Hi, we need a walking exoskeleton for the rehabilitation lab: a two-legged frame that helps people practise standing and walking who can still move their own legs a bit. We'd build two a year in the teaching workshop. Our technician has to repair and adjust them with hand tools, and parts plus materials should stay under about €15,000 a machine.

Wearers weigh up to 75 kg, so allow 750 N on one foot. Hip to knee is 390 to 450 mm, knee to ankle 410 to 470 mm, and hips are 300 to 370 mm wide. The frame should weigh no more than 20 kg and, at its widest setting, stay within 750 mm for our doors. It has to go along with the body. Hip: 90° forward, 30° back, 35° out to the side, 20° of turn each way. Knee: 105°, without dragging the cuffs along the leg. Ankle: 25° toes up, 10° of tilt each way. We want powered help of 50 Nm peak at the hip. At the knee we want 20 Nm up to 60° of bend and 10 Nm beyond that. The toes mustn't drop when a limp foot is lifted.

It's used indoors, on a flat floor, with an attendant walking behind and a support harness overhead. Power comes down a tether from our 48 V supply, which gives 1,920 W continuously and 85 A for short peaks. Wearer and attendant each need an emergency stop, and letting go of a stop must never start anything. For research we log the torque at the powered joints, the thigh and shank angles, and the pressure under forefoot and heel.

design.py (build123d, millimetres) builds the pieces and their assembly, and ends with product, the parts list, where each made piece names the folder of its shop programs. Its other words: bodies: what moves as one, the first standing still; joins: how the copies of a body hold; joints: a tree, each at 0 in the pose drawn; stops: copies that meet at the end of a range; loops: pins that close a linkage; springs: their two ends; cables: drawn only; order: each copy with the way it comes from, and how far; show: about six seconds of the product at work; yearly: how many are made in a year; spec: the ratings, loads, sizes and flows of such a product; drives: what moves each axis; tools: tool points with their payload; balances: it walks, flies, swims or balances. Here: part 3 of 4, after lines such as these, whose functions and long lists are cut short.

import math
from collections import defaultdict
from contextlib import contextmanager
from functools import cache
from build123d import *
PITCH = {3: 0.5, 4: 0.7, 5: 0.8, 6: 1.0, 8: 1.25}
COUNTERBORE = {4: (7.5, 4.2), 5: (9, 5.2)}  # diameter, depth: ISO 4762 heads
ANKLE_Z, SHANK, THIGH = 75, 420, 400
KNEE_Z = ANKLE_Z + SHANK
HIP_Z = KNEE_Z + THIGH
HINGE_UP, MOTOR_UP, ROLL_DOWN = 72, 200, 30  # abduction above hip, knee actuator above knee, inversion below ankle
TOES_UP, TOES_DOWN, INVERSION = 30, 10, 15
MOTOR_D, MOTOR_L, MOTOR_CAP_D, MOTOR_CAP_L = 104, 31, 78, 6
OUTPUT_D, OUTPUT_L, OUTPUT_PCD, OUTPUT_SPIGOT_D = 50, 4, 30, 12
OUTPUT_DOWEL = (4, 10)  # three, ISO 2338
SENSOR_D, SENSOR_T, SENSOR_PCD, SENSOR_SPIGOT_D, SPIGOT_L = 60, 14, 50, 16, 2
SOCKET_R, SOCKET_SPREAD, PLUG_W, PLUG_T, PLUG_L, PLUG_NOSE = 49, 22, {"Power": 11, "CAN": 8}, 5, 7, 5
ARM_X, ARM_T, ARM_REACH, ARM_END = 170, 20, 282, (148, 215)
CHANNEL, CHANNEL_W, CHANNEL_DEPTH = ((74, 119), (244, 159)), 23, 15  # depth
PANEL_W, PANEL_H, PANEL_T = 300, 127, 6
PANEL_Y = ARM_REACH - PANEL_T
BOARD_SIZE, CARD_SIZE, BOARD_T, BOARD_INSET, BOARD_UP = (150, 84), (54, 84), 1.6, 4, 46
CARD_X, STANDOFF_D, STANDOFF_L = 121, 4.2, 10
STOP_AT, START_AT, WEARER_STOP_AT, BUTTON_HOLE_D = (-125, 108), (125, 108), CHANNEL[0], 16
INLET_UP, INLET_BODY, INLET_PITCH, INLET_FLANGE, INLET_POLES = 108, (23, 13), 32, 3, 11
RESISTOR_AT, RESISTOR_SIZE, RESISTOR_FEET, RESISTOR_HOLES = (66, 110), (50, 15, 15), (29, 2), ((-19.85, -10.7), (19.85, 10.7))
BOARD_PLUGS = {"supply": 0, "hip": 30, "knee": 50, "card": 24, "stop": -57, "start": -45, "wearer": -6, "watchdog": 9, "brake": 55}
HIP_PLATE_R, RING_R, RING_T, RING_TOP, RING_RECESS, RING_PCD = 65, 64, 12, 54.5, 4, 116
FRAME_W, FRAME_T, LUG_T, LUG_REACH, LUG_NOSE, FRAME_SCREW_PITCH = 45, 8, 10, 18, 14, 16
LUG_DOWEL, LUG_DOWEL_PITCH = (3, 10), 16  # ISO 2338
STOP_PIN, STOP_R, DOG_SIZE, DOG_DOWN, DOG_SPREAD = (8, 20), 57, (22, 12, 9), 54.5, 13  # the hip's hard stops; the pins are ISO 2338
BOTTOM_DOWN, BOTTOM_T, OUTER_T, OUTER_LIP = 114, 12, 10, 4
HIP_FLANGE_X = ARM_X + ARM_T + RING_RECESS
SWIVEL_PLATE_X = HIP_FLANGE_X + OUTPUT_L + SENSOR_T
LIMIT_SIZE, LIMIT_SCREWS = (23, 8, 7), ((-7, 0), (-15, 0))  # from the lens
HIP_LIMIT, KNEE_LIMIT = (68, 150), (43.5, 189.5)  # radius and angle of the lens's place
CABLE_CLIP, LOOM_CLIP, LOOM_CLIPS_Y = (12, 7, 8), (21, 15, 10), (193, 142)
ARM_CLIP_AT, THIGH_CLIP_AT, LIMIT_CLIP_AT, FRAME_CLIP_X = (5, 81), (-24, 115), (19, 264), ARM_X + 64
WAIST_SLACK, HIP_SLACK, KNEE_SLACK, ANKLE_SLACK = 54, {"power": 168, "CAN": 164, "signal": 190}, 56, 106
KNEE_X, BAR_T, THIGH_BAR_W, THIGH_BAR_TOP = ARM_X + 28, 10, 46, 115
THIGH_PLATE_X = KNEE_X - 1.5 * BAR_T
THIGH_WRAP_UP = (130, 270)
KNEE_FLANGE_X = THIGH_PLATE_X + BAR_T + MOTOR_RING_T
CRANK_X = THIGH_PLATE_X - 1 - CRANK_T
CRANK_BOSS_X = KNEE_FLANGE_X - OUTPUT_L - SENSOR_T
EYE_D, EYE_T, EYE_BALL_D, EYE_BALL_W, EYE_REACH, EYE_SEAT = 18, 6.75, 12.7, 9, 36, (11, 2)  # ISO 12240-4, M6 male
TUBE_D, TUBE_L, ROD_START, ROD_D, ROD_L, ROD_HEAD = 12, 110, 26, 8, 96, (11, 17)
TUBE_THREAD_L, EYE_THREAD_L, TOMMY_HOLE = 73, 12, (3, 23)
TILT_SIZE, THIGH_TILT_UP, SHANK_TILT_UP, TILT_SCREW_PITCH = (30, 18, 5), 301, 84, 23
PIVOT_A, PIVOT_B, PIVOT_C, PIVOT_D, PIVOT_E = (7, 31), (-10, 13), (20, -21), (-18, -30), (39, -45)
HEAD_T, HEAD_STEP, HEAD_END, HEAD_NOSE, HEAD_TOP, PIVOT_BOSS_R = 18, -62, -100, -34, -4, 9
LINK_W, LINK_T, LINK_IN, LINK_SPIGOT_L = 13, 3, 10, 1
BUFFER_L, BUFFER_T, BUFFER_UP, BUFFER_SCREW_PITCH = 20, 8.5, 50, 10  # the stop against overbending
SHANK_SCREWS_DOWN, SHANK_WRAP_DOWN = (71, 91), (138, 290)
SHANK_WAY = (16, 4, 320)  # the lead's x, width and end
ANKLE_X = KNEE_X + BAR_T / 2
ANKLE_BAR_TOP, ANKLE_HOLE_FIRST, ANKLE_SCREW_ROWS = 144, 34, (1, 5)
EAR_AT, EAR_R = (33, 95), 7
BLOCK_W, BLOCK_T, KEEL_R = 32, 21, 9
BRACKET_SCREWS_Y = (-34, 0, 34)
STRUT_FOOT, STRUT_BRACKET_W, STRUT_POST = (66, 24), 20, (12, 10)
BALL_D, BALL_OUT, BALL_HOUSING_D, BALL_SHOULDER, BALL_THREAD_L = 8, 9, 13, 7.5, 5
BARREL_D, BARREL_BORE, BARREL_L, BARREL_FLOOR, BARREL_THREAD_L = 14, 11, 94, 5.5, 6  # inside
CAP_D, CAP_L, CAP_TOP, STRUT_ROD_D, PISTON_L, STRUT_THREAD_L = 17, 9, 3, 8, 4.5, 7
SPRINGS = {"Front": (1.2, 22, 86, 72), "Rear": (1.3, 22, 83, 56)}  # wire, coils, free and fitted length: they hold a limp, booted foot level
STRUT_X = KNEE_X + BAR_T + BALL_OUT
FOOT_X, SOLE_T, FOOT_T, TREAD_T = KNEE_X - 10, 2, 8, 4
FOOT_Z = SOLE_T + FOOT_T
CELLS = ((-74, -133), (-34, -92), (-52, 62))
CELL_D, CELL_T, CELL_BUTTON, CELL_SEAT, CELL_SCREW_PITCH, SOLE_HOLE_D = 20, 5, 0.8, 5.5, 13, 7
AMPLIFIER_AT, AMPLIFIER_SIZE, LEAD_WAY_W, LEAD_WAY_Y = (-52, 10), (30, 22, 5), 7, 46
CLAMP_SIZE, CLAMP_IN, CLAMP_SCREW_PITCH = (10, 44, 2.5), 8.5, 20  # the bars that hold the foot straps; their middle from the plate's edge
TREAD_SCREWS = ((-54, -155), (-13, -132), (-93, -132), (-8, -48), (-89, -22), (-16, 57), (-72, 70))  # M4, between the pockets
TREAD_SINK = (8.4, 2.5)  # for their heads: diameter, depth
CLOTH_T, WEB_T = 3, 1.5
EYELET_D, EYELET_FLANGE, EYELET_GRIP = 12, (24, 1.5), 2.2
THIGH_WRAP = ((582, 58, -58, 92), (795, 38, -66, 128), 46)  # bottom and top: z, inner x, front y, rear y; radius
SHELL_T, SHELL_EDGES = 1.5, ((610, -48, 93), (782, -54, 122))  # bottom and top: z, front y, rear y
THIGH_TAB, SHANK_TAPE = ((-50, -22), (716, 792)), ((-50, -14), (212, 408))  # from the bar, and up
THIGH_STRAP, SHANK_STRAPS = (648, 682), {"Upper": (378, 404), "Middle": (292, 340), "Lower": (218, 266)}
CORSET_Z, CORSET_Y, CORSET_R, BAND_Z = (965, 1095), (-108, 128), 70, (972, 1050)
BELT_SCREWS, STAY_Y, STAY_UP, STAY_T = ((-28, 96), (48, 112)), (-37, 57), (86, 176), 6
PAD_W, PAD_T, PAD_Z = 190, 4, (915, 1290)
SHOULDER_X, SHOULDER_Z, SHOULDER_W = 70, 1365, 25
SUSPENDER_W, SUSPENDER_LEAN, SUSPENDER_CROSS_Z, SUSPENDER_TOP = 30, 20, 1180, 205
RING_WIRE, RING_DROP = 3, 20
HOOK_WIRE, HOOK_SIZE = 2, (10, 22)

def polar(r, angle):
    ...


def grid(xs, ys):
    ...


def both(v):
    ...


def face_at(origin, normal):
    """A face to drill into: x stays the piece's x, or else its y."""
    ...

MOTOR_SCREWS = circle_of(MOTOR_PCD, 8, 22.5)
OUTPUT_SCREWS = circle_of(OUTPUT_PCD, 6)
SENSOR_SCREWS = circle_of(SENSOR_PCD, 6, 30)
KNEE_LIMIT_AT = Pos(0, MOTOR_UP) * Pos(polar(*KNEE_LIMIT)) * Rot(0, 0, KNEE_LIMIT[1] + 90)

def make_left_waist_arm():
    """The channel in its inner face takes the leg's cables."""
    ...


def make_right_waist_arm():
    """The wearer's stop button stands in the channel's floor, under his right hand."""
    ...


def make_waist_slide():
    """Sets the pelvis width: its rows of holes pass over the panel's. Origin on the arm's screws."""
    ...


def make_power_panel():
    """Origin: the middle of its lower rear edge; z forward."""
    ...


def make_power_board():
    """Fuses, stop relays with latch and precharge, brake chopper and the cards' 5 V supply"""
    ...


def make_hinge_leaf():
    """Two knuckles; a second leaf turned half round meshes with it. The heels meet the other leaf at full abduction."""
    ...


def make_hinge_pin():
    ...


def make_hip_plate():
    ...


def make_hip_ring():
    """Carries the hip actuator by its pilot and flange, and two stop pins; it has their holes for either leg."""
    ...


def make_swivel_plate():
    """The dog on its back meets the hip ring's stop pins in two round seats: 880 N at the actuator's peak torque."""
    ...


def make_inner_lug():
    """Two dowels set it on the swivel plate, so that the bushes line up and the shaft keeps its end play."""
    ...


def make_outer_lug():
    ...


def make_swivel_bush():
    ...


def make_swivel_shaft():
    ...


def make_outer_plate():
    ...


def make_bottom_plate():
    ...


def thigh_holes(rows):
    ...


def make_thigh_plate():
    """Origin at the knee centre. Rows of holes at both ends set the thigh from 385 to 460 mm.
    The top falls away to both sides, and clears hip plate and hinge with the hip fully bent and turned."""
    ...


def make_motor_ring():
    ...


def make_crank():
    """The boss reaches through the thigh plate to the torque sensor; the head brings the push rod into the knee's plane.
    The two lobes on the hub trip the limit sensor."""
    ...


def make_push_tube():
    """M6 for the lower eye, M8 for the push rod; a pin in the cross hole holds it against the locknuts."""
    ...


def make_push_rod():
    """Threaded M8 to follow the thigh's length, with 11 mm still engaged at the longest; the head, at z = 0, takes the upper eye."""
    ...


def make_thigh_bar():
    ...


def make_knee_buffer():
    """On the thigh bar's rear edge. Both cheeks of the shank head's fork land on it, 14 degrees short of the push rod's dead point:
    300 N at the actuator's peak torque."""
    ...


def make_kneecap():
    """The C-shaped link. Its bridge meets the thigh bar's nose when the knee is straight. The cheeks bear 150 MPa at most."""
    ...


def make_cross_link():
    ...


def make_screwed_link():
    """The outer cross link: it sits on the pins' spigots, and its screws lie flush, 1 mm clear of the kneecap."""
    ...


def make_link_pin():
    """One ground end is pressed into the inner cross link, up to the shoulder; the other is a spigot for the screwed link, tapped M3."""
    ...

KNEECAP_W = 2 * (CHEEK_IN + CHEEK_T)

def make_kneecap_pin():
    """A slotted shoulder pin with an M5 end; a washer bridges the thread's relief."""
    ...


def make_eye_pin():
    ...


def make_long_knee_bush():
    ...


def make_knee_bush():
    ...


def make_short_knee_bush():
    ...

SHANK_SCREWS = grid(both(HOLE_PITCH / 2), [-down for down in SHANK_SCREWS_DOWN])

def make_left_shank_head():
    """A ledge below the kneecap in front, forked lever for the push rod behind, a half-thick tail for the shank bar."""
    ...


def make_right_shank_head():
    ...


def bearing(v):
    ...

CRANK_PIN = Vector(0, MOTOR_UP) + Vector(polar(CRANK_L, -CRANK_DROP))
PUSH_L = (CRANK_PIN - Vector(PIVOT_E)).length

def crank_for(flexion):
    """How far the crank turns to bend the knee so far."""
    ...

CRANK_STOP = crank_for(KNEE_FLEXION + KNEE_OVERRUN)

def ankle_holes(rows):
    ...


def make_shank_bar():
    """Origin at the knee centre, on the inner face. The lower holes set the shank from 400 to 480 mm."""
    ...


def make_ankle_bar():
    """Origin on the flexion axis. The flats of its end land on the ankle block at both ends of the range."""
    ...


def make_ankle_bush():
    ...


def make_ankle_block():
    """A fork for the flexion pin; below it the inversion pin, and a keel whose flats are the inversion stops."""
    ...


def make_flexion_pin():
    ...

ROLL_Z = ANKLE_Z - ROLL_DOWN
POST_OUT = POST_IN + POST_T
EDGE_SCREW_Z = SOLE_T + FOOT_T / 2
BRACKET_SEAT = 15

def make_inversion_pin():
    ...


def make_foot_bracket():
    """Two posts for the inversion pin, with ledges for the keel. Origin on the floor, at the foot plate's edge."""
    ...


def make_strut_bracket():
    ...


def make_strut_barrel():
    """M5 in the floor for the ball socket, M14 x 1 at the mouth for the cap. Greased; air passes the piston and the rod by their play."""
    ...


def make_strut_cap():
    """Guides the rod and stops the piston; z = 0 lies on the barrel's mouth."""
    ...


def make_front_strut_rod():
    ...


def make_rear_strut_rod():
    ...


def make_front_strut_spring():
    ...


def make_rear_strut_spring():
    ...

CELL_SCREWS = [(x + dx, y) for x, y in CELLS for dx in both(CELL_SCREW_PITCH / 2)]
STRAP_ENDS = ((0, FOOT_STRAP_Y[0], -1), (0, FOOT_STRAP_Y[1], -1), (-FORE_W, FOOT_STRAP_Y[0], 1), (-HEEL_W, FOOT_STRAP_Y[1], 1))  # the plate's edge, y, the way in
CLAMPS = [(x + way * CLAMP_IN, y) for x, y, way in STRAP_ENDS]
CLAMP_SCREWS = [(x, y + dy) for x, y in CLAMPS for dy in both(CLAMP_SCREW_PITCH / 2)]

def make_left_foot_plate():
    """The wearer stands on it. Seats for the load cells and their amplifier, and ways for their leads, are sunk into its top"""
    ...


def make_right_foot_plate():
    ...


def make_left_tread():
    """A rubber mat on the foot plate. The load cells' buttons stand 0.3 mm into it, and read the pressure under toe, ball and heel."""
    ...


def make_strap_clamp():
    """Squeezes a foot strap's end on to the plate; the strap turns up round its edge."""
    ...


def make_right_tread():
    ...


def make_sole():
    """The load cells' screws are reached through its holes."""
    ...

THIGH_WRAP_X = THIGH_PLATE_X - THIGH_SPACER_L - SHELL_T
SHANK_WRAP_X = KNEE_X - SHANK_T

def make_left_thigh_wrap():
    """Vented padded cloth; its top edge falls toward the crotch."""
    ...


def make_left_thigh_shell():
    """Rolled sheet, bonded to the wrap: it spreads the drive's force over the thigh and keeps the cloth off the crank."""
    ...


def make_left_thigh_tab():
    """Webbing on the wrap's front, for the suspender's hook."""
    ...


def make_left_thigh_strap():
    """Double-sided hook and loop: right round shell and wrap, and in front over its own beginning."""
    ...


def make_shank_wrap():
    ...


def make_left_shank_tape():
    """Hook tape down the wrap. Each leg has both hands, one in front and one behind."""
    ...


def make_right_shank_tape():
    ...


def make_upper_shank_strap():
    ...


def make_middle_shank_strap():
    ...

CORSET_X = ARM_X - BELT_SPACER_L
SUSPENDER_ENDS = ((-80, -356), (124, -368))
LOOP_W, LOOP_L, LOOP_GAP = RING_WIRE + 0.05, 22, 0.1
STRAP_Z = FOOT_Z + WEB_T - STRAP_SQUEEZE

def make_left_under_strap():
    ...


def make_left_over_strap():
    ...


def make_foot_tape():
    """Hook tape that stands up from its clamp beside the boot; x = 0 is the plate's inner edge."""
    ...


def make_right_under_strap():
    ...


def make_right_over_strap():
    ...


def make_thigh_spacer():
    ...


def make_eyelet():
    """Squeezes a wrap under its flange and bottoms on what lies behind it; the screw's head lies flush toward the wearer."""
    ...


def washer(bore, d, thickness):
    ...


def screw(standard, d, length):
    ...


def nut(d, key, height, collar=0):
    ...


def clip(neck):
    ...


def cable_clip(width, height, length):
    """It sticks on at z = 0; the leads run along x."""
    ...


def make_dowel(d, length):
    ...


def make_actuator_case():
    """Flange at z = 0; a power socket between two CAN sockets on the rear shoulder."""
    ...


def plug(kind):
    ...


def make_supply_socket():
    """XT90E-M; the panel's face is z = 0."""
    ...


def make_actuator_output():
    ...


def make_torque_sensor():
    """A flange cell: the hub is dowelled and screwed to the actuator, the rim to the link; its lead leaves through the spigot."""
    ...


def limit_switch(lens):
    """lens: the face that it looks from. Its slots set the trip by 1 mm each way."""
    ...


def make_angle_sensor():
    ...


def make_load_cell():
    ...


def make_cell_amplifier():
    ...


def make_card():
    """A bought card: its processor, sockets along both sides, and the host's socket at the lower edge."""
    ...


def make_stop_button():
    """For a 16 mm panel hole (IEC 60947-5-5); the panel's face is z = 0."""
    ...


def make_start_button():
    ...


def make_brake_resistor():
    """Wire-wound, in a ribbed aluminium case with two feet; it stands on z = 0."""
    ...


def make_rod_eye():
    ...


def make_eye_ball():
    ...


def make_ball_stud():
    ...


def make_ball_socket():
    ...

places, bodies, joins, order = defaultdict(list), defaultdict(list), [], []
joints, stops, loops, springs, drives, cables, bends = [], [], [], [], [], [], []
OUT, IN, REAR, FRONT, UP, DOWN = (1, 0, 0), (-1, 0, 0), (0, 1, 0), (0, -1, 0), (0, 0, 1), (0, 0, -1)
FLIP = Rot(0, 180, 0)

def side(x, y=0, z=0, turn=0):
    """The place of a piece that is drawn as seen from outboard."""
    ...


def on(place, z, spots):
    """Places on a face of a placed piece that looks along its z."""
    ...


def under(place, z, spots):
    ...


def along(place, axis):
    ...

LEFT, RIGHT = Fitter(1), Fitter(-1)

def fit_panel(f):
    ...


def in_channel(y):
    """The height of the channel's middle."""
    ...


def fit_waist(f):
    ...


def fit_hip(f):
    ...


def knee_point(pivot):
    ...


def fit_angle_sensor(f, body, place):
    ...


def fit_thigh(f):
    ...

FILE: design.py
def fit_knee(f):
    knee = side(KNEE_X, 0, KNEE_Z)

    def bushes(name, body, holder, pivot, thickness):
        for spot in on(knee, thickness / 2, [pivot]) + under(knee, -thickness / 2, [pivot]):
            f.put(name, body, spot, travel=10, join=(holder, "press"))

    with f.aside("knee unit", OUT, 50):
        bar = f.put("Thigh bar", "thigh", knee, even="z")
        bushes("Long knee bush", "thigh", bar, PIVOT_A, BAR_T)
        bushes("Knee bush", "thigh", bar, PIVOT_B, BAR_T)
        buffer_at = knee * face_at((THIGH_BAR_W / 2, BUFFER_UP, 0), (1, 0, 0)).location
        buffer = f.put("Knee buffer", "thigh", buffer_at)
        f.screws("Sunk screw M3x14", "thigh", on(buffer_at, BUFFER_T, grid(both(BUFFER_SCREW_PITCH / 2), [0])))
        pin_b = f.put("Link pin", "cross link", on(knee, 0, [PIVOT_B]), travel=30)
        b, c = Vector(PIVOT_B), Vector(PIVOT_C)
        link_at = knee * Pos((b + c) / 2) * Rot(0, 0, bearing(c - b))
        link = f.put("Cross link", "cross link", link_at * Pos(0, 0, -LINK_IN - LINK_T / 2), IN, 10)
        pin_c = f.put("Link pin", "cross link", on(knee, 0, [PIVOT_C]), travel=10)
        with f.aside("shank head unit", OUT, 30):
            head = f.put("* shank head", "shank", knee)
            bushes("Short knee bush", "shank", head, PIVOT_C, HEAD_T)
            bushes("Knee bush", "shank", head, PIVOT_D, HEAD_T)
        f.put("Screwed link", "cross link", link_at * Pos(0, 0, LINK_IN + LINK_T / 2), OUT, 10)
        f.screws("Sunk screw M3x6", "cross link", on(knee, LINK_IN + LINK_T, [PIVOT_B, PIVOT_C]))
        joins.extend([pin, link, "press"] for pin in (pin_b, pin_c))
        kneecap = f.put("Kneecap", "kneecap", knee, FRONT, 60, even="z")
        f.put("Kneecap pin", "kneecap", on(knee, KNEECAP_W / 2, [PIVOT_A, PIVOT_D]), travel=50)
        f.put("Washer M5", "kneecap", under(knee, -KNEECAP_W / 2, [PIVOT_A, PIVOT_D]), travel=12)
        f.put("Locknut M5", "kneecap", under(knee, -KNEECAP_W / 2 - 1, [PIVOT_A, PIVOT_D]), travel=12)
    f.screws("Button screw M5x20", "thigh", on(knee, BAR_T / 2, thigh_holes((0, 3))))

    lower = knee * Pos(PIVOT_E) * Rot(0, 0, bearing(CRANK_PIN - Vector(PIVOT_E)))
    upper, axis = lower * Pos(PUSH_L, 0, 0) * Rot(0, 0, 180), lower * Rot(0, 90, 0)
    up_rod, down_rod = along(axis, (0, 0, 1)), along(axis, (0, 0, -1))
    with f.aside("push rod unit", REAR, 50):
        f.put("Rod eye", "push rod", lower, even="y")
        f.put("Eye ball", "shank", lower, same_step=True)
        f.put("Thin nut M6", "push rod", axis * Pos(0, 0, ROD_START - 3), travel=16)
        f.put("Push tube", "push rod", axis * Pos(0, 0, ROD_START), travel=14)
        with f.aside("rod head", up_rod, 60):
            f.put("Rod eye", "push rod", upper, even="y")
            f.put("Eye ball", "crank", upper, same_step=True)
            f.put("Thin nut M6", "push rod", axis * Pos(0, 0, PUSH_L - ROD_START), down_rod, 16)
            f.put("Push rod", "push rod", axis * Pos(0, 0, PUSH_L - ROD_START), down_rod, 14)
            f.put("Thin nut M8", "push rod", axis * Pos(0, 0, ROD_START + TUBE_L), down_rod, 60)
    f.clipped_pin("Eye pin", "shank", lower * Pos(0, 0, HEAD_T / 2), HEAD_T, 4, 90)
    f.screws("Cap screw M6x25", "crank", [upper * Pos(0, 0, EYE_BALL_W / 2)])

    f.joint("kneecap pivot", "thigh", "kneecap", knee_point(PIVOT_A), OUT)
    f.joint("shank pivot", "kneecap", "shank", knee_point(PIVOT_D), OUT)
    f.joint("cross link pivot", "thigh", "cross link", knee_point(PIVOT_B), OUT)
    f.joint("rod eye", "crank", "push rod", knee_point(tuple(CRANK_PIN)), OUT)
    f.loop("cross link", "shank", knee_point(PIVOT_C))
    f.loop("push rod", "shank", knee_point(PIVOT_E))
    f.stop("knee", 0, kneecap, bar)
    f.stop("knee", CRANK_STOP, head, buffer)


def fit_foot(f):
    ankle, foot, edge = side(ANKLE_X, 0, ANKLE_Z), Pos(FOOT_X, 0, 0), side(FOOT_X)
    f.put("Shank bar", "shank", side(SHANK_WRAP_X, 0, KNEE_Z), DOWN)
    f.screws("Cap screw M5x12", "shank", on(side(KNEE_X, 0, KNEE_Z), HEAD_T / 2 - COUNTERBORE[5][1], SHANK_SCREWS))
    fit_angle_sensor(f, "shank", side(SHANK_WRAP_X, 0, ANKLE_Z + SHANK_TILT_UP) * FLIP)
    bar = f.put("Ankle bar", "shank", ankle, even="z")
    f.screws("Button screw M5x20", "shank", on(ankle, BAR_T / 2, ankle_holes(ANKLE_SCREW_ROWS)))
    f.put("Ankle bush", "shank", ankle * Pos(0, 0, BAR_T / 2), travel=14, join=(bar, "press"))
    block = f.put("Ankle block", "ankle", ankle, DOWN)
    f.clipped_pin("Flexion pin", "ankle", ankle * Pos(0, 0, BLOCK_T / 2), BLOCK_T, 6)
    with f.aside("foot unit", DOWN, 30):
        plate_at = foot * Pos(0, 0, SOLE_T)
        plate = f.put("* foot plate", "foot", plate_at)
        f.put("Load cell", "foot", on(plate_at, FOOT_T - CELL_SEAT, CELLS))
        f.screws("Sunk screw M3x6", "foot", under(plate_at, 0, CELL_SCREWS))
        f.put("Cell amplifier", "foot", on(plate_at, FOOT_T - CELL_SEAT, [AMPLIFIER_AT]), join=(plate, "glue"))
        f.put("Sole", "foot", foot * Pos(0, 0, SOLE_T / 2), DOWN, even="z", join=(plate, "glue"))
        bracket = f.put("Foot bracket", "foot", edge)
        f.screws("Cap screw M4x22", "foot", on(edge, BRACKET_SEAT, grid(BRACKET_SCREWS_Y, [EDGE_SCREW_Z])))
        for y in both(STRUT_FOOT[0]):
            f.put("Strut bracket", "foot", side(FOOT_X, y))
            f.screws("Cap screw M4x22", "foot", on(side(FOOT_X, y), BRACKET_SEAT, grid(both(STRUT_BRACKET_W / 4), [EDGE_SCREW_Z])))
        f.put("* tread", "foot", foot * Pos(0, 0, FOOT_Z))
        f.screws("Button screw M4x8", "foot", on(foot, FOOT_Z + TREAD_T - TREAD_SINK[1], TREAD_SCREWS))
        f.put("Foot tape", "foot", on(foot, 0, [end[:2] for end in STRAP_ENDS[2:]]), even="y")
        for which in ("under", "over"):
            f.put(f"* {which} strap", "foot", foot, in_place="wound")
        f.put("Strap clamp", "foot", on(foot, STRAP_Z, CLAMPS), travel=6)
        f.screws("Sunk screw M3x10", "foot", on(foot, STRAP_Z + CLAMP_SIZE[2], CLAMP_SCREWS))
    f.clipped_pin("Inversion pin", "foot", Plane((ANKLE_X, -POST_OUT, ROLL_Z), x_dir=IN, z_dir=FRONT).location, 2 * POST_OUT, 6)

    f.joint("ankle flexion", "shank", "ankle", (ANKLE_X, 0, ANKLE_Z), IN, range=[-TOES_DOWN, TOES_UP], lifted=True)
    f.joint("ankle inversion", "ankle", "foot", (ANKLE_X, 0, ROLL_Z), REAR, range=both(INVERSION), lifted=True, holds_by="load")
    for end in (-TOES_DOWN, TOES_UP):
        f.stop("ankle flexion", end, bar, block)
    for end in both(INVERSION):
        f.stop("ankle inversion", end, block, bracket)


def fit_strut(f, which, way):
    low, high = Vector(STRUT_X, way * STRUT_FOOT[0], STRUT_FOOT[1]), Vector(STRUT_X, way * EAR_AT[0], ANKLE_Z + EAR_AT[1])
    line = (high - low).normalized()
    lower, upper = Plane(low, line, OUT).location, Plane(high, -line, OUT).location
    barrel_at = lower * Rot(0, 90, 0) * Pos(0, 0, BALL_SHOULDER)
    seats = [barrel_at * Pos(0, 0, BARREL_FLOOR + z) for z in (0, SPRINGS[which][3])]
    barrel, rod = f"{which.lower()} strut barrel", f"{which.lower()} strut rod"
    with f.aside(f"{which.lower()} strut", OUT, 20):
        f.put("Strut barrel", barrel, barrel_at)
        f.put("Ball socket", barrel, lower, tuple(-line), 10, even="y")
        f.put("Ball stud", "foot", lower, same_step=True)
        spring = f.put(f"{which} strut spring", barrel, seats[0], travel=95)
        f.put(f"{which} strut rod", rod, seats[1], travel=40)
        f.put("Strut cap", barrel, barrel_at * Pos(0, 0, BARREL_L), travel=50)
        f.put("Ball socket", rod, upper, tuple(line), 10, even="y")
        f.put("Ball stud", "shank", upper, same_step=True)
    f.joint(f"{which.lower()} strut ball", "shank", rod, tuple(high), tuple(line), "ball")
    f.joint(f"{which.lower()} strut stroke", rod, barrel, tuple(high), tuple(line), "slide")
    f.loop(barrel, "foot", tuple(low), type="ball")
    springs.append({"copy": spring, "from": [f.body(barrel), f.point(*seats[0].position)], "to": [f.body(rod), f.point(*seats[1].position)]})


def fit_eyelets(f, body, spots, screw_name, way):
    """spots lie on the cloth's outer face and look into the wearer; the screws come through the wrap's open end."""
    f.put("Eyelet", body, [spot * Pos(0, 0, EYELET_GRIP) for spot in spots], travel=10)
    f.put(screw_name, body, [spot * Pos(0, 0, EYELET_GRIP + EYELET_FLANGE[1]) for spot in spots], path=[f.point(-40, 0, 0), f.point(0, 0, way * 220), f.point(0, -200, 0)])


def fit_wraps(f):
    thigh, shank = Pos(THIGH_WRAP_X, 0, 0), Pos(SHANK_WRAP_X, 0, 0)
    spots = [side(THIGH_WRAP_X, 0, KNEE_Z + up) for up in THIGH_WRAP_UP]
    f.put("Thigh spacer", "thigh", [spot * Pos(0, 0, SHELL_T) for spot in spots], IN, 15)
    with f.aside("thigh cuff", FRONT, 200):
        wrap = f.put("* thigh wrap", "thigh", thigh)
        f.put("* thigh tab", "thigh", thigh, FRONT, join=(wrap, "sew"))
        shell = f.put("* thigh shell", "thigh", thigh, OUT, join=(wrap, "glue"))
        f.put("* thigh strap", "thigh", thigh, join=(shell, "glue"), in_place="wound")
    fit_eyelets(f, "thigh", [spot * FLIP for spot in spots], "Sunk screw M5x30", -1)
    with f.aside("shank cuff", FRONT, 150):
        wrap = f.put("Shank wrap", "shank", shank, even="y")
        f.put("* shank tape", "shank", shank, FRONT, join=(wrap, "sew"))
        rear_tape = f.put(f"{'Right' if f is LEFT else 'Left'} shank tape", "shank", shank * Rot(0, 0, 180), REAR, join=(wrap, "sew"))
        for which in SHANK_STRAPS:
            f.put(f"{which} shank strap", "shank", shank, even="y", join=(rear_tape, "sew"), in_place="wound")
    fit_eyelets(f, "shank", [side(SHANK_WRAP_X, 0, KNEE_Z - down) * FLIP for down in SHANK_WRAP_DOWN], "Sunk screw M5x10", 1)


def fit_harness():
    stay_at = side(CORSET_X - CLOTH_T - STAY_T, 0, HIP_Z)
    with LEFT.aside("harness", UP, 200):
        corset = LEFT.put("Corset", "waist", Pos())
        tapes = [f.put("Waist tape", "waist", Pos(0, 0, sum(BAND_Z) / 2), FRONT, 100, even="z", join=(corset, "sew")) for f in (LEFT, RIGHT)]
        LEFT.put("Waist band", "waist", Pos(), FRONT, 100, join=(tapes[1], "sew"))
        pad = LEFT.put("Back pad", "waist", Plane((0, CORSET_Y[1] + PAD_T, PAD_Z[0]), OUT, FRONT).location, REAR, join=(corset, "sew"))
        for f in (LEFT, RIGHT):
            f.put("* belt stay", "waist", stay_at, IN, 20, join=(corset, "glue"))
            f.put("Stay pad", "waist", Plane((CORSET_X - CLOTH_T, sum(STAY_Y) / 2, HIP_Z), OUT, FRONT).location, IN, 20, even="z", join=(corset, "sew"))
            f.put("Belt spacer", "waist", on(stay_at, STAY_T + CLOTH_T, BELT_SCREWS), travel=10)
    for f in (LEFT, RIGHT):
        f.screws("Sunk screw M6x40", "waist", under(stay_at, 0, BELT_SCREWS))
    for f in (LEFT, RIGHT):
        f.put("Shoulder strap", "waist", side(SHOULDER_X), even="z", join=(pad, "sew"), in_place="threaded")
    holder = pad
    for f, shift in ((LEFT, 0), (RIGHT, -WEB_T)):
        lean = Pos(0, shift, SUSPENDER_CROSS_Z) * Rot(0, -SUSPENDER_LEAN, 0) * side(0)
        spots = [lean * Pos(x + way * LOOP_W / 2, y + RING_WIRE / 2, 0) for (x, y), way in zip(SUSPENDER_ENDS, (1, -1))]
        rings = [f.put("Strap ring", "waist", spot, way, 20, even="z") for spot, way in zip(spots, (FRONT, REAR))]
        holder = f.put("Suspender", "waist", lean, even="z", join=(holder, "sew"), in_place="threaded")
        joins.extend([holder, ring, "tie"] for ring in rings)
        for ring, spot, edge in zip(rings, spots, THIGH_WRAP[1][2:]):
            hook = spot * Pos(0, (RING_WIRE + HOOK_WIRE) / 2 + 0.8 - RING_DROP, 0)
            f.put("Snap hook", "waist", hook, even="z", join=(ring, "linked"), in_place="opened")
            eye = (hook * Pos(0, -HOOK_SIZE[1], 0)).position
            f.cable(2.5, "grey fabric", ("waist", *eye), ("thigh", THIGH_WRAP_X + sum(THIGH_TAB[0]) / 2, edge, THIGH_TAB[1][1]))
        # Cords from the back pad to the panel's corners keep the frame from tipping
        for x, up in ((40, 1075), (70, 1020)):
            f.cable(2.5, "#d8d020 fabric", ("waist", x, CORSET_Y[1] + PAD_T, up), ("waist", ARM_X - 24, PANEL_Y - 1, HIP_Z + ARM_END[0] - 2))


fit_panel(LEFT)
for fitter in (LEFT, RIGHT):
    fit_waist(fitter)
for fitter in (LEFT, RIGHT):
    fit_hip(fitter)
    fit_thigh(fitter)
    fit_knee(fitter)
    fit_foot(fitter)
    fit_strut(fitter, "Front", -1)
    fit_strut(fitter, "Rear", 1)
for fitter in (LEFT, RIGHT):
    fit_wraps(fitter)
fit_harness()


# ---------------------------------------------------------------- cables
# Actuators: 400 W at the shaft takes 10 A; 50 Nm at full speed, 840 W, takes 21 A. Each holds its driver, encoder and current trip, and has no brake.
# Supply: 48 V, 40 A rated and 85 A peak, from a bench supply through the XT90 socket in the panel and 6 mm2 leads to J1 on the power board,
# whose ground is screwed to the frame.
# Drive rail: through two DC relays in series, K1 and K2, so that one welded contact leaves the stop working; then through a 20 A fuse (F1 to F4),
# an XT30 plug at each end (30 A peak) and red and black 1.5 mm2 leads to each actuator: J2 and J3 to the left hip and knee, J4 and J5 to the right.
# Stop loop: from fuse F5 through the attendant's stop button (J6), the wearer's (J9) and the motion card's watchdog contact (J10) to the latch relay K3,
# which only the start button (J11) pulls in. K3 precharges the rail through 22 ohm, closes K1 and K2 0.4 s later, and reports to the motion card (J10),
# which also disables the drivers when it drops. Releasing a stop button starts nothing, unless a contact in K3 has welded:
# then it can restart the drives, so a monitored safety relay must replace K3.
# Braking: above 53 V a chopper switches the rail on to the 4.7 ohm resistor on the panel (J12): 600 W in pulses, 50 W on average.
# Logic rails: two of 5 V, 0.6 A, behind F5. U1 feeds the chopper and, by J7, the motion card (0.26 A); U2 feeds the acquisition card by J8,
# and through it the sensors (0.46 A).
# Motion card: one CAN lead a leg runs to the hip actuator and on to the knee's; each limit sensor has its own lead to the card's limit inputs,
# which block the drive in that direction without the host. A lead links the two cards; the host's Ethernet plugs into their lower edges.
# Hip torque sensor: a lead to the acquisition card.
# Leg bus: from the acquisition card to the thigh's angle sensor, which also reads the knee torque sensor,
# on to the shank's angle sensor, and to the amplifier in the foot plate, which reads the three load cells.
# The leads are held at their plugs and clips and in the shank bar's groove; between these they hang in loops that are long enough for each joint's range,
# with the pelvis at its widest and thigh and shank at their longest.

BOARD_Y = PANEL_Y + PANEL_T - STANDOFF_L - BOARD_T
BOARD_Z = HIP_Z + ARM_END[0] + BOARD_UP
BOARD_LOW, BOARD_HIGH = (BOARD_Z + v for v in both(BOARD_SIZE[1] / 2))
HIP_SOCKET_X = HIP_FLANGE_X - MOTOR_L - PLUG_T / 2
KNEE_SOCKET_X = KNEE_FLANGE_X + MOTOR_L + PLUG_T / 2


def socket(body, x, z, which, shift=0):
    """The last two points of a lead into an actuator's socket: which is 0 for power, -1 and 1 for CAN."""
    return [(body, x, y + shift, z + up - shift) for r in (SOCKET_R + PLUG_L + 12, SOCKET_R + PLUG_L) for y, up in [polar(r, 45 + which * SOCKET_SPREAD)]]


def down_the_arm(deep, up):
    """From a loop under the panel, which lets the pelvis widen, through the clips in the arm's channel to the hip."""
    (y0, _), (y1, _) = CHANNEL
    way = [(x, y1 + 6 - deep, drop) for x, drop in ((-50, -WAIST_SLACK), (-26, -WAIST_SLACK), (-22, -11))]
    way += [(deep - 1, y1 - 26, 0), *[(deep, y, 0) for y in LOOM_CLIPS_Y], (deep, y0 + 44, 0), (-9, y0 + 16, -8)]
    return [("waist", ARM_X + x, y, in_channel(y) + drop + up) for x, y, drop in way]


def by_hip(body, out, y, up):
    """A point of a lead, from the waist arm's inner face and the hip axis."""
    return body, ARM_X + out, y, HIP_Z + up

def wire_leg(f):
    motor_z, red, black = KNEE_Z + MOTOR_UP, "red rubber", "black rubber"

    def from_board(x, drop):
        return [("waist", x, BOARD_Y - 3, BOARD_LOW), ("waist", x + 8, BOARD_Y - 6, BOARD_LOW - drop), ("waist", ARM_X - 55, BOARD_Y - 12, BOARD_LOW - drop)]

    def from_card(x, row, out=0):
        """The far card's leads pass in front of the power board."""
        x, z = f.hand * (x + f.hand * (CARD_SIZE[0] / 2 - 5)), BOARD_Z + 22 * row
        across = [("waist", way * 70, BOARD_Y - 40 - out, z - 8) for way in both(1)] if x < 0 else [("waist", x - 4, BOARD_Y - 24 - out, z - 10)]
        return [("waist", x + out, BOARD_Y - 6, z), *across]

    def past_the_frame(across):
        """Down through the clip on the bottom plate."""
        x, y, z = FRAME_CLIP_X + across, (FRAME_W + CABLE_CLIP[1]) / 2, HIP_Z - BOTTOM_DOWN
        return [("thigh", x, y + 14, z + 27), ("thigh", x, y, z + 10), ("thigh", x, y, z), ("thigh", x, y, z - 9)]

    for finish, shift in ((red, -1), (black, 1)):
        f.cable(2.6, finish, *from_board(BOARD_PLUGS["hip"] + 2.5 * shift, 24 - 1.5 * shift), *down_the_arm(3, 1.4 * shift),
                by_hip("waist", -13, 98 + 1.4 * shift, 84), by_hip("hip", -12, 84 + shift, 56 - shift), *socket("hip", HIP_SOCKET_X, HIP_Z, 0, shift))
        across = 1.7 + 1.4 * shift
        f.cable(2.6, finish, *from_board(BOARD_PLUGS["knee"] + 2.5 * shift, 16 - 1.5 * shift), *down_the_arm(6, 1.4 * shift - 5),
                by_hip("waist", -4, 100 + 1.4 * shift, 70), by_hip("hip", 36 + across, 108, 5), by_hip("thigh", 52 + across, HIP_SLACK["power"], -52),
                by_hip("thigh", 60 + across, 104, -96), *past_the_frame(across), ("thigh", KNEE_SOCKET_X - 4 + across, 42, motor_z + 66),
                ("thigh", KNEE_SOCKET_X - 1 + shift, 56 + shift, motor_z + 58 - shift), *socket("thigh", KNEE_SOCKET_X, motor_z, 0, shift))
    f.cable(3, black, *from_card(-CARD_X, -1), *down_the_arm(3, 5), by_hip("waist", -13, 90, 84), by_hip("hip", -12, 74, 64), by_hip("hip", -12, 52, 74),
            by_hip("hip", -11, 36, 76), *socket("hip", HIP_SOCKET_X, HIP_Z, 1))
    f.cable(3, black, *socket("hip", HIP_SOCKET_X, HIP_Z, -1)[::-1], by_hip("hip", 4, 86, 22), by_hip("hip", 34, 104, -8), by_hip("thigh", 49, HIP_SLACK["CAN"], -56),
            by_hip("thigh", 56, 98, -92), *past_the_frame(-3), *socket("thigh", KNEE_SOCKET_X, motor_z, 1))
    f.cable(2, black, *from_card(CARD_X, 0), *down_the_arm(9, 2), by_hip("waist", -4, 86, 74), by_hip("hip", 32, 92, 36), by_hip("hip", 54, 70, -14),
            by_hip("swivel", 58, 24, -4), by_hip("swivel", 54, 4, 0), ("swivel", SWIVEL_PLATE_X + SPIGOT_L, 0, HIP_Z))

    # The hip limit sensor's lead comes round the hip plate at the height of the hinges, 25 mm above the thigh plate's sweep
    (lens_y, lens_up), (clip_y, clip_up) = polar(*HIP_LIMIT), ARM_CLIP_AT
    lead_out, lead_up = ARM_T + RING_T + LIMIT_SIZE[2] - 2, lens_up + LIMIT_SIZE[0] - 3
    f.cable(3, black, *from_card(-CARD_X, 0), *down_the_arm(9, 5), *[by_hip("waist", -CABLE_CLIP[1] / 2, clip_y + y, clip_up) for y in (50, 12, 0, -12)],
            by_hip("waist", -4, -56, 77), by_hip("waist", 2, -78, 78), by_hip("hip", 22, -84, 76), by_hip("hip", lead_out - 1, -73, 72),
            by_hip("hip", lead_out, lens_y - 2, lead_up + 8), by_hip("hip", lead_out, lens_y, lead_up))

    hub_x, hub_z, half = THIGH_PLATE_X - TILT_SIZE[2] / 2, KNEE_Z + THIGH_TILT_UP, TILT_SIZE[0] / 2
    f.cable(3, black, *from_card(CARD_X, -1), *down_the_arm(10, -3), by_hip("waist", -6, 108, 66), by_hip("hip", 4, 128, 0), by_hip("thigh", 8, HIP_SLACK["signal"], -64),
            by_hip("thigh", 9, 110, -90), ("thigh", hub_x, 44, hub_z + 5), ("thigh", hub_x, half, hub_z + 5))
    _, lead_y, lead_z = (side(0, 0, KNEE_Z) * KNEE_LIMIT_AT * Pos(3 - LIMIT_SIZE[0], 0)).position
    # A clip holds the knee limit sensor's lead above the crank's sweep
    through_clip = [(LIMIT_CLIP_AT[0], LIMIT_CLIP_AT[1] - MOTOR_UP - z) for z in both(CABLE_CLIP[2] / 2)]
    f.cable(3, black, *from_card(-CARD_X, 0, 3), *down_the_arm(6, 1.5), by_hip("waist", -6, 112, 64), by_hip("hip", 4, 132, 0),
            by_hip("thigh", 8, HIP_SLACK["signal"] + 4, -67), by_hip("thigh", 9, 110, -96),
            *[("thigh", hub_x - 1, y, motor_z + up) for y, up in ((56, 99), (27, 81), *through_clip, (8, 49), (-30, 48))],
            ("thigh", hub_x - 1, lead_y - 1, lead_z + 14), ("thigh", hub_x - 1, lead_y, lead_z))
    # The knee torque sensor's lead leaves the crank on its axis and runs up the thigh shell, 3 mm clear of the crank
    shell_x = THIGH_WRAP_X + SHELL_T + 1.5
    f.cable(2, black, ("crank", CRANK_BOSS_X - SPIGOT_L, 0, motor_z), ("crank", CRANK_X + 3, 0, motor_z - 2), ("thigh", shell_x + 1, 0, motor_z + 4),
            ("thigh", shell_x, 2, motor_z + 16), ("thigh", shell_x, 12, motor_z + 46), ("thigh", shell_x + 1, 32, motor_z + 78),
            ("thigh", hub_x - 1, 28, hub_z - 4), ("thigh", hub_x, half, hub_z - 2))
    tilt_x, tilt_z, (way_y, way_w, way_end) = SHANK_WRAP_X - TILT_SIZE[2] / 2, ANKLE_Z + SHANK_TILT_UP, SHANK_WAY
    clip_x, clip_y, clip_z = THIGH_PLATE_X - CABLE_CLIP[1] / 2, THIGH_CLIP_AT[0], KNEE_Z + THIGH_CLIP_AT[1]
    f.cable(3, black, ("thigh", hub_x, -half, hub_z + 4), *[("thigh", hub_x - 2.5, y, z) for y, z in ((-38, hub_z - 10), (-54, motor_z + 20), (-48, motor_z - 24))],
            *[("thigh", clip_x, clip_y, clip_z + z) for z in (14, 0, -14)],
            ("thigh", KNEE_X - 22, 0, KNEE_Z + 62), ("thigh", KNEE_X - 28, KNEE_SLACK, KNEE_Z + 24), ("shank", KNEE_X - 26, KNEE_SLACK, KNEE_Z - 22),
            ("shank", SHANK_WRAP_X - 2, way_y, KNEE_Z - 52), *[("shank", SHANK_WRAP_X + way_w / 2, way_y, KNEE_Z - down) for down in (72, 92, way_end - 40, way_end - 20)],
            ("shank", tilt_x, way_y + 1, tilt_z + 22), ("shank", tilt_x, half + 9, tilt_z + 11), ("shank", tilt_x, half, tilt_z + 4))
    floor, (amp_x, amp_y), amp_half = FOOT_Z - CELL_SEAT / 2, (FOOT_X + AMPLIFIER_AT[0], AMPLIFIER_AT[1]), AMPLIFIER_SIZE[1] / 2
    f.cable(3, black, ("shank", tilt_x, half, tilt_z - 4), ("shank", tilt_x + 4, 44, tilt_z - 14), ("shank", FOOT_X + 5, ANKLE_SLACK, ANKLE_Z + 36),
            ("foot", FOOT_X + 10, ANKLE_SLACK, ANKLE_Z - 10), ("foot", FOOT_X + 11, LEAD_WAY_Y + 6, 40), ("foot", FOOT_X + 11, LEAD_WAY_Y + 1, 16),
            *[("foot", x, LEAD_WAY_Y, floor) for x in (FOOT_X, FOOT_X - 16, amp_x + 9)],
            ("foot", amp_x + 1.5, LEAD_WAY_Y - 8, floor), ("foot", amp_x + 1.5, amp_y + amp_half, floor))
    for (x, y), way in zip(CELLS[:2], both(1)):
        f.cable(1.5, black, ("foot", FOOT_X + x - way * CELL_D / 2, y, floor),
                *[("foot", amp_x + way * out, y + on_by, floor) for out, on_by in ((5, 0.5), (1.2, 5), (1.2, 20))],
                ("foot", amp_x + way * 1.2, amp_y - amp_half, floor))
    f.cable(1.5, black, ("foot", amp_x - 1.8, CELLS[2][1] - CELL_D / 2, floor), ("foot", amp_x - 1.8, amp_y + amp_half, floor))


def wire_panel(f):
    red, black, panel_z, face = "red rubber", "black rubber", HIP_Z + ARM_END[0], BOARD_Y - 3
    for (x, up), which, reach in ((STOP_AT, "stop", 28), (START_AT, "start", 34)):
        for shift in both(1.3):
            plug, way = BOARD_PLUGS[which] + shift, math.copysign(1, x)
            f.cable(1.6, red, ("waist", plug, face, BOARD_HIGH - 3), ("waist", plug, face, BOARD_HIGH + 5),
                    ("waist", plug + way * 10, PANEL_Y - reach + 8, BOARD_HIGH + 22 + shift),
                    ("waist", x - way * 18, PANEL_Y - reach, panel_z + up + shift), ("waist", x - way * 2, PANEL_Y - 18, panel_z + up + 2 * shift))
    edge, card = BOARD_SIZE[0] / 2 - 3, CARD_X - CARD_SIZE[0] / 2 + 1
    for way, which, row in ((-1, "card", 1), (1, "card", 1), (-1, "watchdog", 0)):
        z = BOARD_Z + BOARD_PLUGS[which]
        f.cable(3, black, ("waist", way * edge, face, z), ("waist", way * (edge + 10), face, z), ("waist", way * card, face, BOARD_Z + 22 * row + 3))
    f.cable(3, black, *[("waist", x, BOARD_Y - out, BOARD_Z + 22) for x, out in ((-card - 4, 6), (-70, 40), (70, 40), (card + 4, 6))])
    z, (stop_y, stop_up) = BOARD_Z + BOARD_PLUGS["wearer"], WEARER_STOP_AT
    RIGHT.cable(3, red, ("waist", edge, face, z), ("waist", edge + 12, face - 4, z - 2), ("waist", CARD_X, face - 22, z - 22), *down_the_arm(12, 0)[:-1],
                by_hip("waist", -2, stop_y + 22, stop_up + 5), by_hip("waist", -12, stop_y + 9, stop_up + 2), by_hip("waist", ARM_T - PANEL_T - 18, stop_y, stop_up))
    for way in both(1):
        x, y, z = RESISTOR_AT[0] + way * (RESISTOR_SIZE[0] / 2 + 10), PANEL_Y - RESISTOR_SIZE[2] / 2, panel_z + RESISTOR_AT[1]
        plug = BOARD_PLUGS["brake"] + 2.5 * way
        f.cable(2.6, red, ("waist", plug, face, BOARD_HIGH), ("waist", plug + 4 * way, face - 4, BOARD_HIGH + 9), ("waist", x + 4 * way, y - 10, z - 8), ("waist", x, y, z))
    for x, finish in zip(both(INLET_POLES / 2), (red, black)):
        f.cable(5.2, finish, *[("waist", x, y, z) for y, z in (
            (PANEL_Y - 6, panel_z + INLET_UP), (PANEL_Y - 28, panel_z + INLET_UP - 4), (BOARD_Y - 47, BOARD_HIGH - 12), (BOARD_Y - 48, BOARD_LOW + 4),
            (BOARD_Y - 26, BOARD_LOW - 24), (BOARD_Y - 6, BOARD_LOW - 6), (BOARD_Y - 5, BOARD_LOW + 10))])


wire_panel(LEFT)
for fitter in (LEFT, RIGHT):
    wire_leg(fitter)


def copies(name, piece):
    return [place * piece for place in places[name]]


def made(material, finish, *names, **more):
    return {name: {"folder": name.lower().replace(" ", "_"), "material": material, "finish": finish, **more} for name in names}


def handed(*names):
    return [f"{word} {name}" for name in names for word in ("Left", "Right")]


def thread(d, start, end, male=False, pitch=None):
    return {"male": male, "d": d, "pitch": pitch or PITCH[d], "from": start, "to": end}


def tapped(d, spots, start, end):
    return [thread(d, (*spot, start), (*spot, end)) for spot in spots]


def bought(what, finish, grams, material="mild steel S235", **more):
    return {"bought": what, "finish": finish, "material": material, "grams": grams, **more}


ALUMINIUM, STAINLESS = "aluminium 6061-T6", "stainless steel 303"
ACTUATOR = "servo actuator 48 V 400 W, 50 Nm peak, 160 rpm, with planetary reducer, encoder and CAN driver"
BALL_JOINT, ROD_END = "ball joint, 8 mm ball, M5 stud and shank", "rod end ISO 12240-4, 6 mm, M6 male"
BUTTON_THREAD = thread(BUTTON_HOLE_D, (0, 0, 0), (0, 0, -PANEL_T - 6), True, 1)
STANDARDS = {"Cap": "ISO4762", "Button": "ISO7380", "Sunk": "ISO10642"}

pieces = {
    **made(ALUMINIUM, "aluminium", "Waist slide", "Power panel", "Hip plate", "Hip ring", "Hinge leaf", "Swivel plate", "Inner lug", "Outer lug", "Outer plate",
           "Bottom plate", "Thigh plate", "Motor ring", "Crank", "Thigh bar", "Shank bar", "Ankle bar", "Foot bracket", "Strut bracket",
           "Belt spacer", "Thigh spacer", "Eyelet", "Strap clamp", *handed("waist arm", "shank head", "foot plate", "belt stay")),
    **made("aluminium 7075-T6", "#8f8d84 anodised aluminium", "Kneecap"),
    **made("aluminium 5052-H32", "#e4e4e0 paint", *handed("thigh shell")),
    # As sold, at 30 HRC; the thigh's kneecap pin is the most stressed, with 330 MPa at peak torque.
    **made("alloy steel 42CrMo4", "nickel", "Cross link", "Screwed link", "Hinge pin", "Swivel shaft", "Link pin", "Kneecap pin", "Eye pin", "Flexion pin", "Inversion pin"),
    **made("aluminium 7075-T6", "#c2b27c anodised aluminium", "Ankle block"),
    **made("phosphor bronze", "bronze", "Swivel bush", "Long knee bush", "Knee bush", "Short knee bush", "Ankle bush"),
    **made("brass C360", "nickel", "Strut cap", threads=[thread(BARREL_D, (0, 0, CAP_TOP - CAP_L), (0, 0, 0), pitch=1)]),
    **made(STAINLESS, "stainless steel", "Front strut rod", "Rear strut rod"),
    **made(ALUMINIUM, "aluminium", "Strut barrel", threads=[thread(BARREL_D, (0, 0, BARREL_L), (0, 0, BARREL_L - BARREL_THREAD_L), True, 1)]),
    **made(STAINLESS, "stainless steel", "Push tube",
           threads=[thread(ROD_D, (0, 0, TUBE_L), (0, 0, TUBE_L - TUBE_THREAD_L)), thread(6, (0, 0, 0), (0, 0, EYE_THREAD_L))]),
    **made(STAINLESS, "stainless steel", "Push rod",
           threads=[thread(ROD_D, (0, 0, -ROD_L), (0, 0, -ROD_HEAD[1] - 3), True), thread(6, (0, 0, 0), (0, 0, -EYE_THREAD_L))]),
    **made("spring steel", "steel", "Front strut spring", "Rear strut spring"),
    **made("acetal (POM)", "black plastic", "Knee buffer"),
    **made("rubber", "dark grey rubber", *handed("tread")),
    **made("rubber", "light grey rubber", "Sole"),
    **made("FR4", "green", "Power board"),
    **made("fabric", "#e4e4e0 fabric", "Shank wrap", *handed("thigh wrap")),
    **made("fabric", "#b4b3b0 fabric", "Suspender", *handed("shank tape", "thigh tab"), *[f"{which} shank strap" for which in SHANK_STRAPS]),
    **made("fabric", "#1c1c1e fabric", "Foot tape", *handed("thigh strap", "under strap", "over strap")),
    **made("fabric", "#e3d8b0 fabric", "Corset", "Waist band", "Waist tape", "Shoulder strap", "Stay pad"),
    **made("felt", "#e3d8b0 fabric", "Back pad"),
    "Actuator case": bought(ACTUATOR, "black paint", 950, ALUMINIUM, threads=tapped(4, MOTOR_SCREWS, 0, -11)),
    "Actuator output": bought(ACTUATOR, "blackened steel", 150, threads=tapped(5, OUTPUT_SCREWS, OUTPUT_L, OUTPUT_L - 10)),
    "Torque sensor": bought("flange torque sensor 150 Nm, 5 V", "black paint", 110, ALUMINIUM, threads=tapped(5, SENSOR_SCREWS, SENSOR_T, SENSOR_T - 11)),
    "Limit switch": bought("reflective optical limit sensor 5 V 15 mA, range 5 mm, lens on top", "black plastic", 3, "ABS"),
    "Side limit switch": bought("reflective optical limit sensor 5 V 15 mA, range 5 mm, lens at the side", "black plastic", 3, "ABS"),
    "Angle sensor": bought("angle sensor module 180 degrees, 5 V, with bus in and out", "black plastic", 8, "ABS"),
    "Load cell": bought("button load cell 100 kg", "stainless steel", 12, "stainless steel 304", threads=tapped(3, grid(both(CELL_SCREW_PITCH / 2), [0]), 0, 4.2)),
    "Cell amplifier": bought("three-channel load cell amplifier module 5 V", "black plastic", 5, "ABS"),
    "Motion card": bought("motion control card 5 V 1 W, CAN and Ethernet, with limit inputs and a watchdog contact 60 V 3 A", "green plastic", 35, "FR4"),
    "Acquisition card": bought("data acquisition card 5 V 1 W", "green plastic", 35, "FR4"),
    "Stop button": bought("emergency stop switch 16 mm, latching, normally closed, 60 V 3 A", "#c0281e plastic", 20, "PA6", threads=[BUTTON_THREAD]),
    "Start button": bought("push switch 16 mm, momentary, normally open, 60 V 3 A", "#2e8b3a plastic", 10, "PA6", threads=[BUTTON_THREAD]),
    "Brake resistor": bought("aluminium-housed resistor 4.7 ohm 50 W", "#c9a23a anodised aluminium", 30, ALUMINIUM),
    "Supply socket": bought("panel supply socket XT90E-M, 48 V 45 A, 90 A peak", "#e0b020 plastic", 14, "PA6"),
    "Power plug": bought("keyed power plug XT30, 48 V 15 A, 30 A peak", "#e0b020 plastic", 1, "PA6"),
    "CAN plug": bought("keyed two-pole signal plug", "white plastic", 0.3, "PA6"),
    "Stop button nut": bought("panel nut M16x1", "nickel", 4, threads=[thread(BUTTON_HOLE_D, (0, 0, 0), (0, 0, 4), pitch=1)]),
    "Rod eye": bought(ROD_END, "zinc steel", 14, threads=[thread(6, (EYE_REACH, 0, 0), (EYE_REACH - 22, 0, 0), True)]),
    "Eye ball": bought(ROD_END, "chrome", 5),
    "Ball socket": bought(BALL_JOINT, "zinc steel", 6, threads=[thread(5, (BALL_SHOULDER + BALL_THREAD_L, 0, 0), (BALL_SHOULDER, 0, 0), True)]),
    "Ball stud": bought(BALL_JOINT, "zinc steel", 5, threads=[thread(5, (0, 0, -BALL_OUT - BAR_T), (0, 0, -BALL_OUT), True)]),
    "Strap ring": bought("triangle ring for 30 mm webbing", "chrome", 5),
    "Snap hook": bought("wire snap hook 24 mm", "chrome", 1.4),
    "Cable clip": bought("self-adhesive nylon cable clip, 10 x 5 opening", "white plastic", 0.3, "PA6"),
    "Loom clip": bought("self-adhesive nylon cable clip, 19 x 13 opening", "white plastic", 0.8, "PA6"),
    "Standoff": {"bought": "STANDOFF M3x10"}, "Dowel 4x10": {"bought": "ISO2338 4x10"}, "Dowel 3x10": {"bought": "ISO2338 3x10"},
    "Stop pin": {"bought": "ISO2338 8x20"}, "Washer M5": {"bought": "ISO7089 M5"}, "Washer M8": {"bought": "ISO7089 M8"},
    "Clip 4": {"bought": "DIN6799 4"}, "Clip 6": {"bought": "DIN6799 6"},
    "Locknut M5": {"bought": "ISO7040 M5"}, "Locknut M8": {"bought": "ISO7040 M8"},
    "Thin nut M6": {"bought": "ISO4035 M6"}, "Thin nut M8": {"bought": "ISO4035 M8"},
    **{name: {"bought": f"{STANDARDS[name.split()[0]]} {name.split()[2]}", "finish": "stainless steel"} for name in places if " screw M" in name},
}


def stride(lead, trail):
    """One leg reaches forward while the other pushes off."""
    return {"move": {f"{lead} hip flexion": 22, f"{lead} knee": crank_for(10), f"{lead} ankle flexion": -3,
                     f"{trail} hip flexion": -15, f"{trail} knee": crank_for(15), f"{trail} ankle flexion": 12}, "seconds": 0.7}


def swing(leg, stance, hip=25, knee=65, seconds=0.7):
    return {"move": {f"{leg} hip flexion": hip, f"{leg} knee": crank_for(knee), f"{leg} ankle flexion": 9,
                     f"{stance} hip flexion": 0, f"{stance} knee": 0, f"{stance} ankle flexion": 0}, "seconds": seconds}


STAND = {f"{word} {name}": 0 for word in ("left", "right") for name in ("hip abduction", "hip flexion", "hip rotation", "knee", "ankle flexion", "ankle inversion")}

if __name__ == "__main__":
    assembly = Compound(children=[
        *copies("Power panel", make_power_panel()),  # Power panel
        *copies("Standoff", washer(3, STANDOFF_D, STANDOFF_L)),  # Standoff
        *copies("Power board", make_power_board()),  # Power board
        *copies("Motion card", make_card()),  # Motion card
        *copies("Acquisition card", make_card()),  # Acquisition card
        *copies("Button screw M3x6", screw("ISO7380", 3, 6)),  # Button screw M3x6
        *copies("Stop button", make_stop_button()),  # Stop button
        *copies("Start button", make_start_button()),  # Start button
        *copies("Stop button nut", nut(BUTTON_HOLE_D, 19, 4)),  # Stop button nut
        *copies("Brake resistor", make_brake_resistor()),  # Brake resistor
        *copies("Supply socket", make_supply_socket()),  # Supply socket
        *copies("Button screw M3x8", screw("ISO7380", 3, 8)),  # Button screw M3x8
        *copies("Waist slide", make_waist_slide()),  # Waist slide
        *copies("Cap screw M5x12", screw("ISO4762", 5, 12)),  # Cap screw M5x12
        *copies("Left waist arm", make_left_waist_arm()),  # Left waist arm
        *copies("Cap screw M5x16", screw("ISO4762", 5, 16)),  # Cap screw M5x16
        *copies("Loom clip", cable_clip(*LOOM_CLIP)),  # Loom clip
        *copies("Cable clip", cable_clip(*CABLE_CLIP)),  # Cable clip
        *copies("Right waist arm", make_right_waist_arm()),  # Right waist arm
        *copies("Hinge leaf", make_hinge_leaf()),  # Hinge leaf
        *copies("Hip ring", make_hip_ring()),  # Hip ring
        *copies("Stop pin", make_dowel(*STOP_PIN)),  # Stop pin
        *copies("Actuator case", make_actuator_case()),  # Actuator case
        *copies("Actuator output", make_actuator_output()),  # Actuator output
        *copies("Cap screw M4x10", screw("ISO4762", 4, 10)),  # Cap screw M4x10
        *copies("Hip plate", make_hip_plate()),  # Hip plate
        *copies("Cap screw M4x16", screw("ISO4762", 4, 16)),  # Cap screw M4x16
        *copies("Limit switch", limit_switch(UP)),  # Limit switch
        *copies("Button screw M3x12", screw("ISO7380", 3, 12)),  # Button screw M3x12
        *copies("Dowel 4x10", make_dowel(*OUTPUT_DOWEL)),  # Dowel 4x10
        *copies("Torque sensor", make_torque_sensor()),  # Torque sensor
        *copies("Swivel plate", make_swivel_plate()),  # Swivel plate
        *copies("Dowel 3x10", make_dowel(*LUG_DOWEL)),  # Dowel 3x10
        *copies("Inner lug", make_inner_lug()),  # Inner lug
        *copies("Swivel bush", make_swivel_bush()),  # Swivel bush
        *copies("Hinge pin", make_hinge_pin()),  # Hinge pin
        *copies("Clip 4", clip(4)),  # Clip 4
        *copies("Swivel shaft", make_swivel_shaft()),  # Swivel shaft
        *copies("Outer lug", make_outer_lug()),  # Outer lug
        *copies("Washer M8", washer(8.4, 16, 1.6)),  # Washer M8
        *copies("Locknut M8", nut(8, 13, 6.8, 2.4)),  # Locknut M8
        *copies("Outer plate", make_outer_plate()),  # Outer plate
        *copies("Cap screw M4x12", screw("ISO4762", 4, 12)),  # Cap screw M4x12
        *copies("Bottom plate", make_bottom_plate()),  # Bottom plate
        *copies("Button screw M6x20", screw("ISO7380", 6, 20)),  # Button screw M6x20
        *copies("CAN plug", plug("CAN")),  # CAN plug
        *copies("Power plug", plug("Power")),  # Power plug
        *copies("Thigh plate", make_thigh_plate()),  # Thigh plate
        *copies("Motor ring", make_motor_ring()),  # Motor ring
        *copies("Cap screw M4x30", screw("ISO4762", 4, 30)),  # Cap screw M4x30
        *copies("Crank", make_crank()),  # Crank
        *copies("Cap screw M5x20", screw("ISO4762", 5, 20)),  # Cap screw M5x20
        *copies("Side limit switch", limit_switch(REAR)),  # Side limit switch
        *copies("Angle sensor", make_angle_sensor()),  # Angle sensor
        *copies("Cap screw M6x20", screw("ISO4762", 6, 20)),  # Cap screw M6x20
        *copies("Thigh bar", make_thigh_bar()),  # Thigh bar
        *copies("Long knee bush", make_long_knee_bush()),  # Long knee bush
        *copies("Knee bush", make_knee_bush()),  # Knee bush
        *copies("Knee buffer", make_knee_buffer()),  # Knee buffer
        *copies("Sunk screw M3x14", screw("ISO10642", 3, 14)),  # Sunk screw M3x14
        *copies("Link pin", make_link_pin()),  # Link pin
        *copies("Cross link", make_cross_link()),  # Cross link
        *copies("Left shank head", make_left_shank_head()),  # Left shank head
        *copies("Short knee bush", make_short_knee_bush()),  # Short knee bush
        *copies("Screwed link", make_screwed_link()),  # Screwed link
        *copies("Kneecap", make_kneecap()),  # Kneecap
        *copies("Kneecap pin", make_kneecap_pin()),  # Kneecap pin
        *copies("Washer M5", washer(5.3, 10, 1)),  # Washer M5
        *copies("Locknut M5", nut(5, 8, 4.7, 1.5)),  # Locknut M5
        *copies("Button screw M5x20", screw("ISO7380", 5, 20)),  # Button screw M5x20
        *copies("Rod eye", make_rod_eye()),  # Rod eye
        *copies("Eye ball", make_eye_ball()),  # Eye ball
        *copies("Thin nut M6", nut(6, 10, 3)),  # Thin nut M6
        *copies("Push tube", make_push_tube()),  # Push tube
        *copies("Push rod", make_push_rod()),  # Push rod
        *copies("Thin nut M8", nut(8, 13, 4)),  # Thin nut M8
        *copies("Eye pin", make_eye_pin()),  # Eye pin
        *copies("Cap screw M6x25", screw("ISO4762", 6, 25)),  # Cap screw M6x25
        *copies("Shank bar", make_shank_bar()),  # Shank bar
        *copies("Ankle bar", make_ankle_bar()),  # Ankle bar
        *copies("Ankle bush", make_ankle_bush()),  # Ankle bush
        *copies("Ankle block", make_ankle_block()),  # Ankle block
        *copies("Flexion pin", make_flexion_pin()),  # Flexion pin
        *copies("Clip 6", clip(6)),  # Clip 6
        *copies("Left foot plate", make_left_foot_plate()),  # Left foot plate
        *copies("Load cell", make_load_cell()),  # Load cell
        *copies("Sunk screw M3x6", screw("ISO10642", 3, 6)),  # Sunk screw M3x6
        *copies("Cell amplifier", make_cell_amplifier()),  # Cell amplifier
        *copies("Sole", make_sole()),  # Sole
        *copies("Foot bracket", make_foot_bracket()),  # Foot bracket
        *copies("Cap screw M4x22", screw("ISO4762", 4, 22)),  # Cap screw M4x22
        *copies("Strut bracket", make_strut_bracket()),  # Strut bracket
        *copies("Foot tape", make_foot_tape()),  # Foot tape
        *copies("Left under strap", make_left_under_strap()),  # Left under strap
        *copies("Left over strap", make_left_over_strap()),  # Left over strap
        *copies("Strap clamp", make_strap_clamp()),  # Strap clamp
        *copies("Sunk screw M3x10", screw("ISO10642", 3, 10)),  # Sunk screw M3x10
        *copies("Left tread", make_left_tread()),  # Left tread
        *copies("Button screw M4x8", screw("ISO7380", 4, 8)),  # Button screw M4x8
        *copies("Inversion pin", make_inversion_pin()),  # Inversion pin
        *copies("Strut barrel", make_strut_barrel()),  # Strut barrel
        *copies("Ball socket", make_ball_socket()),  # Ball socket
        *copies("Ball stud", make_ball_stud()),  # Ball stud
        *copies("Front strut spring", make_front_strut_spring()),  # Front strut spring
        *copies("Front strut rod", make_front_strut_rod()),  # Front strut rod
        *copies("Strut cap", make_strut_cap()),  # Strut cap
        *copies("Rear strut spring", make_rear_strut_spring()),  # Rear strut spring
        *copies("Rear strut rod", make_rear_strut_rod()),  # Rear strut rod
        *copies("Right shank head", make_right_shank_head()),  # Right shank head
        *copies("Right foot plate", make_right_foot_plate()),  # Right foot plate
        *copies("Right under strap", make_right_under_strap()),  # Right under strap
        *copies("Right over strap", make_right_over_strap()),  # Right over strap
        *copies("Right tread", make_right_tread()),  # Right tread
        *copies("Thigh spacer", make_thigh_spacer()),  # Thigh spacer
        *copies("Left thigh wrap", make_left_thigh_wrap()),  # Left thigh wrap
        *copies("Left thigh tab", make_left_thigh_tab()),  # Left thigh tab
        *copies("Left thigh shell", make_left_thigh_shell()),  # Left thigh shell
        *copies("Eyelet", make_eyelet()),  # Eyelet
        *copies("Sunk screw M5x30", screw("ISO10642", 5, 30)),  # Sunk screw M5x30
        *copies("Left thigh strap", make_left_thigh_strap()),  # Left thigh strap
        *copies("Shank wrap", make_shank_wrap()),  # Shank wrap
        *copies("Left shank tape", make_left_shank_tape()),  # Left shank tape
        *copies("Right shank tape", make_right_shank_tape()),  # Right shank tape
        *copies("Sunk screw M5x10", screw("ISO10642", 5, 10)),  # Sunk screw M5x10
        *copies("Upper shank strap", make_upper_shank_strap()),  # Upper shank strap
        *copies("Middle shank strap", make_middle_shank_strap()),  # Middle shank strap
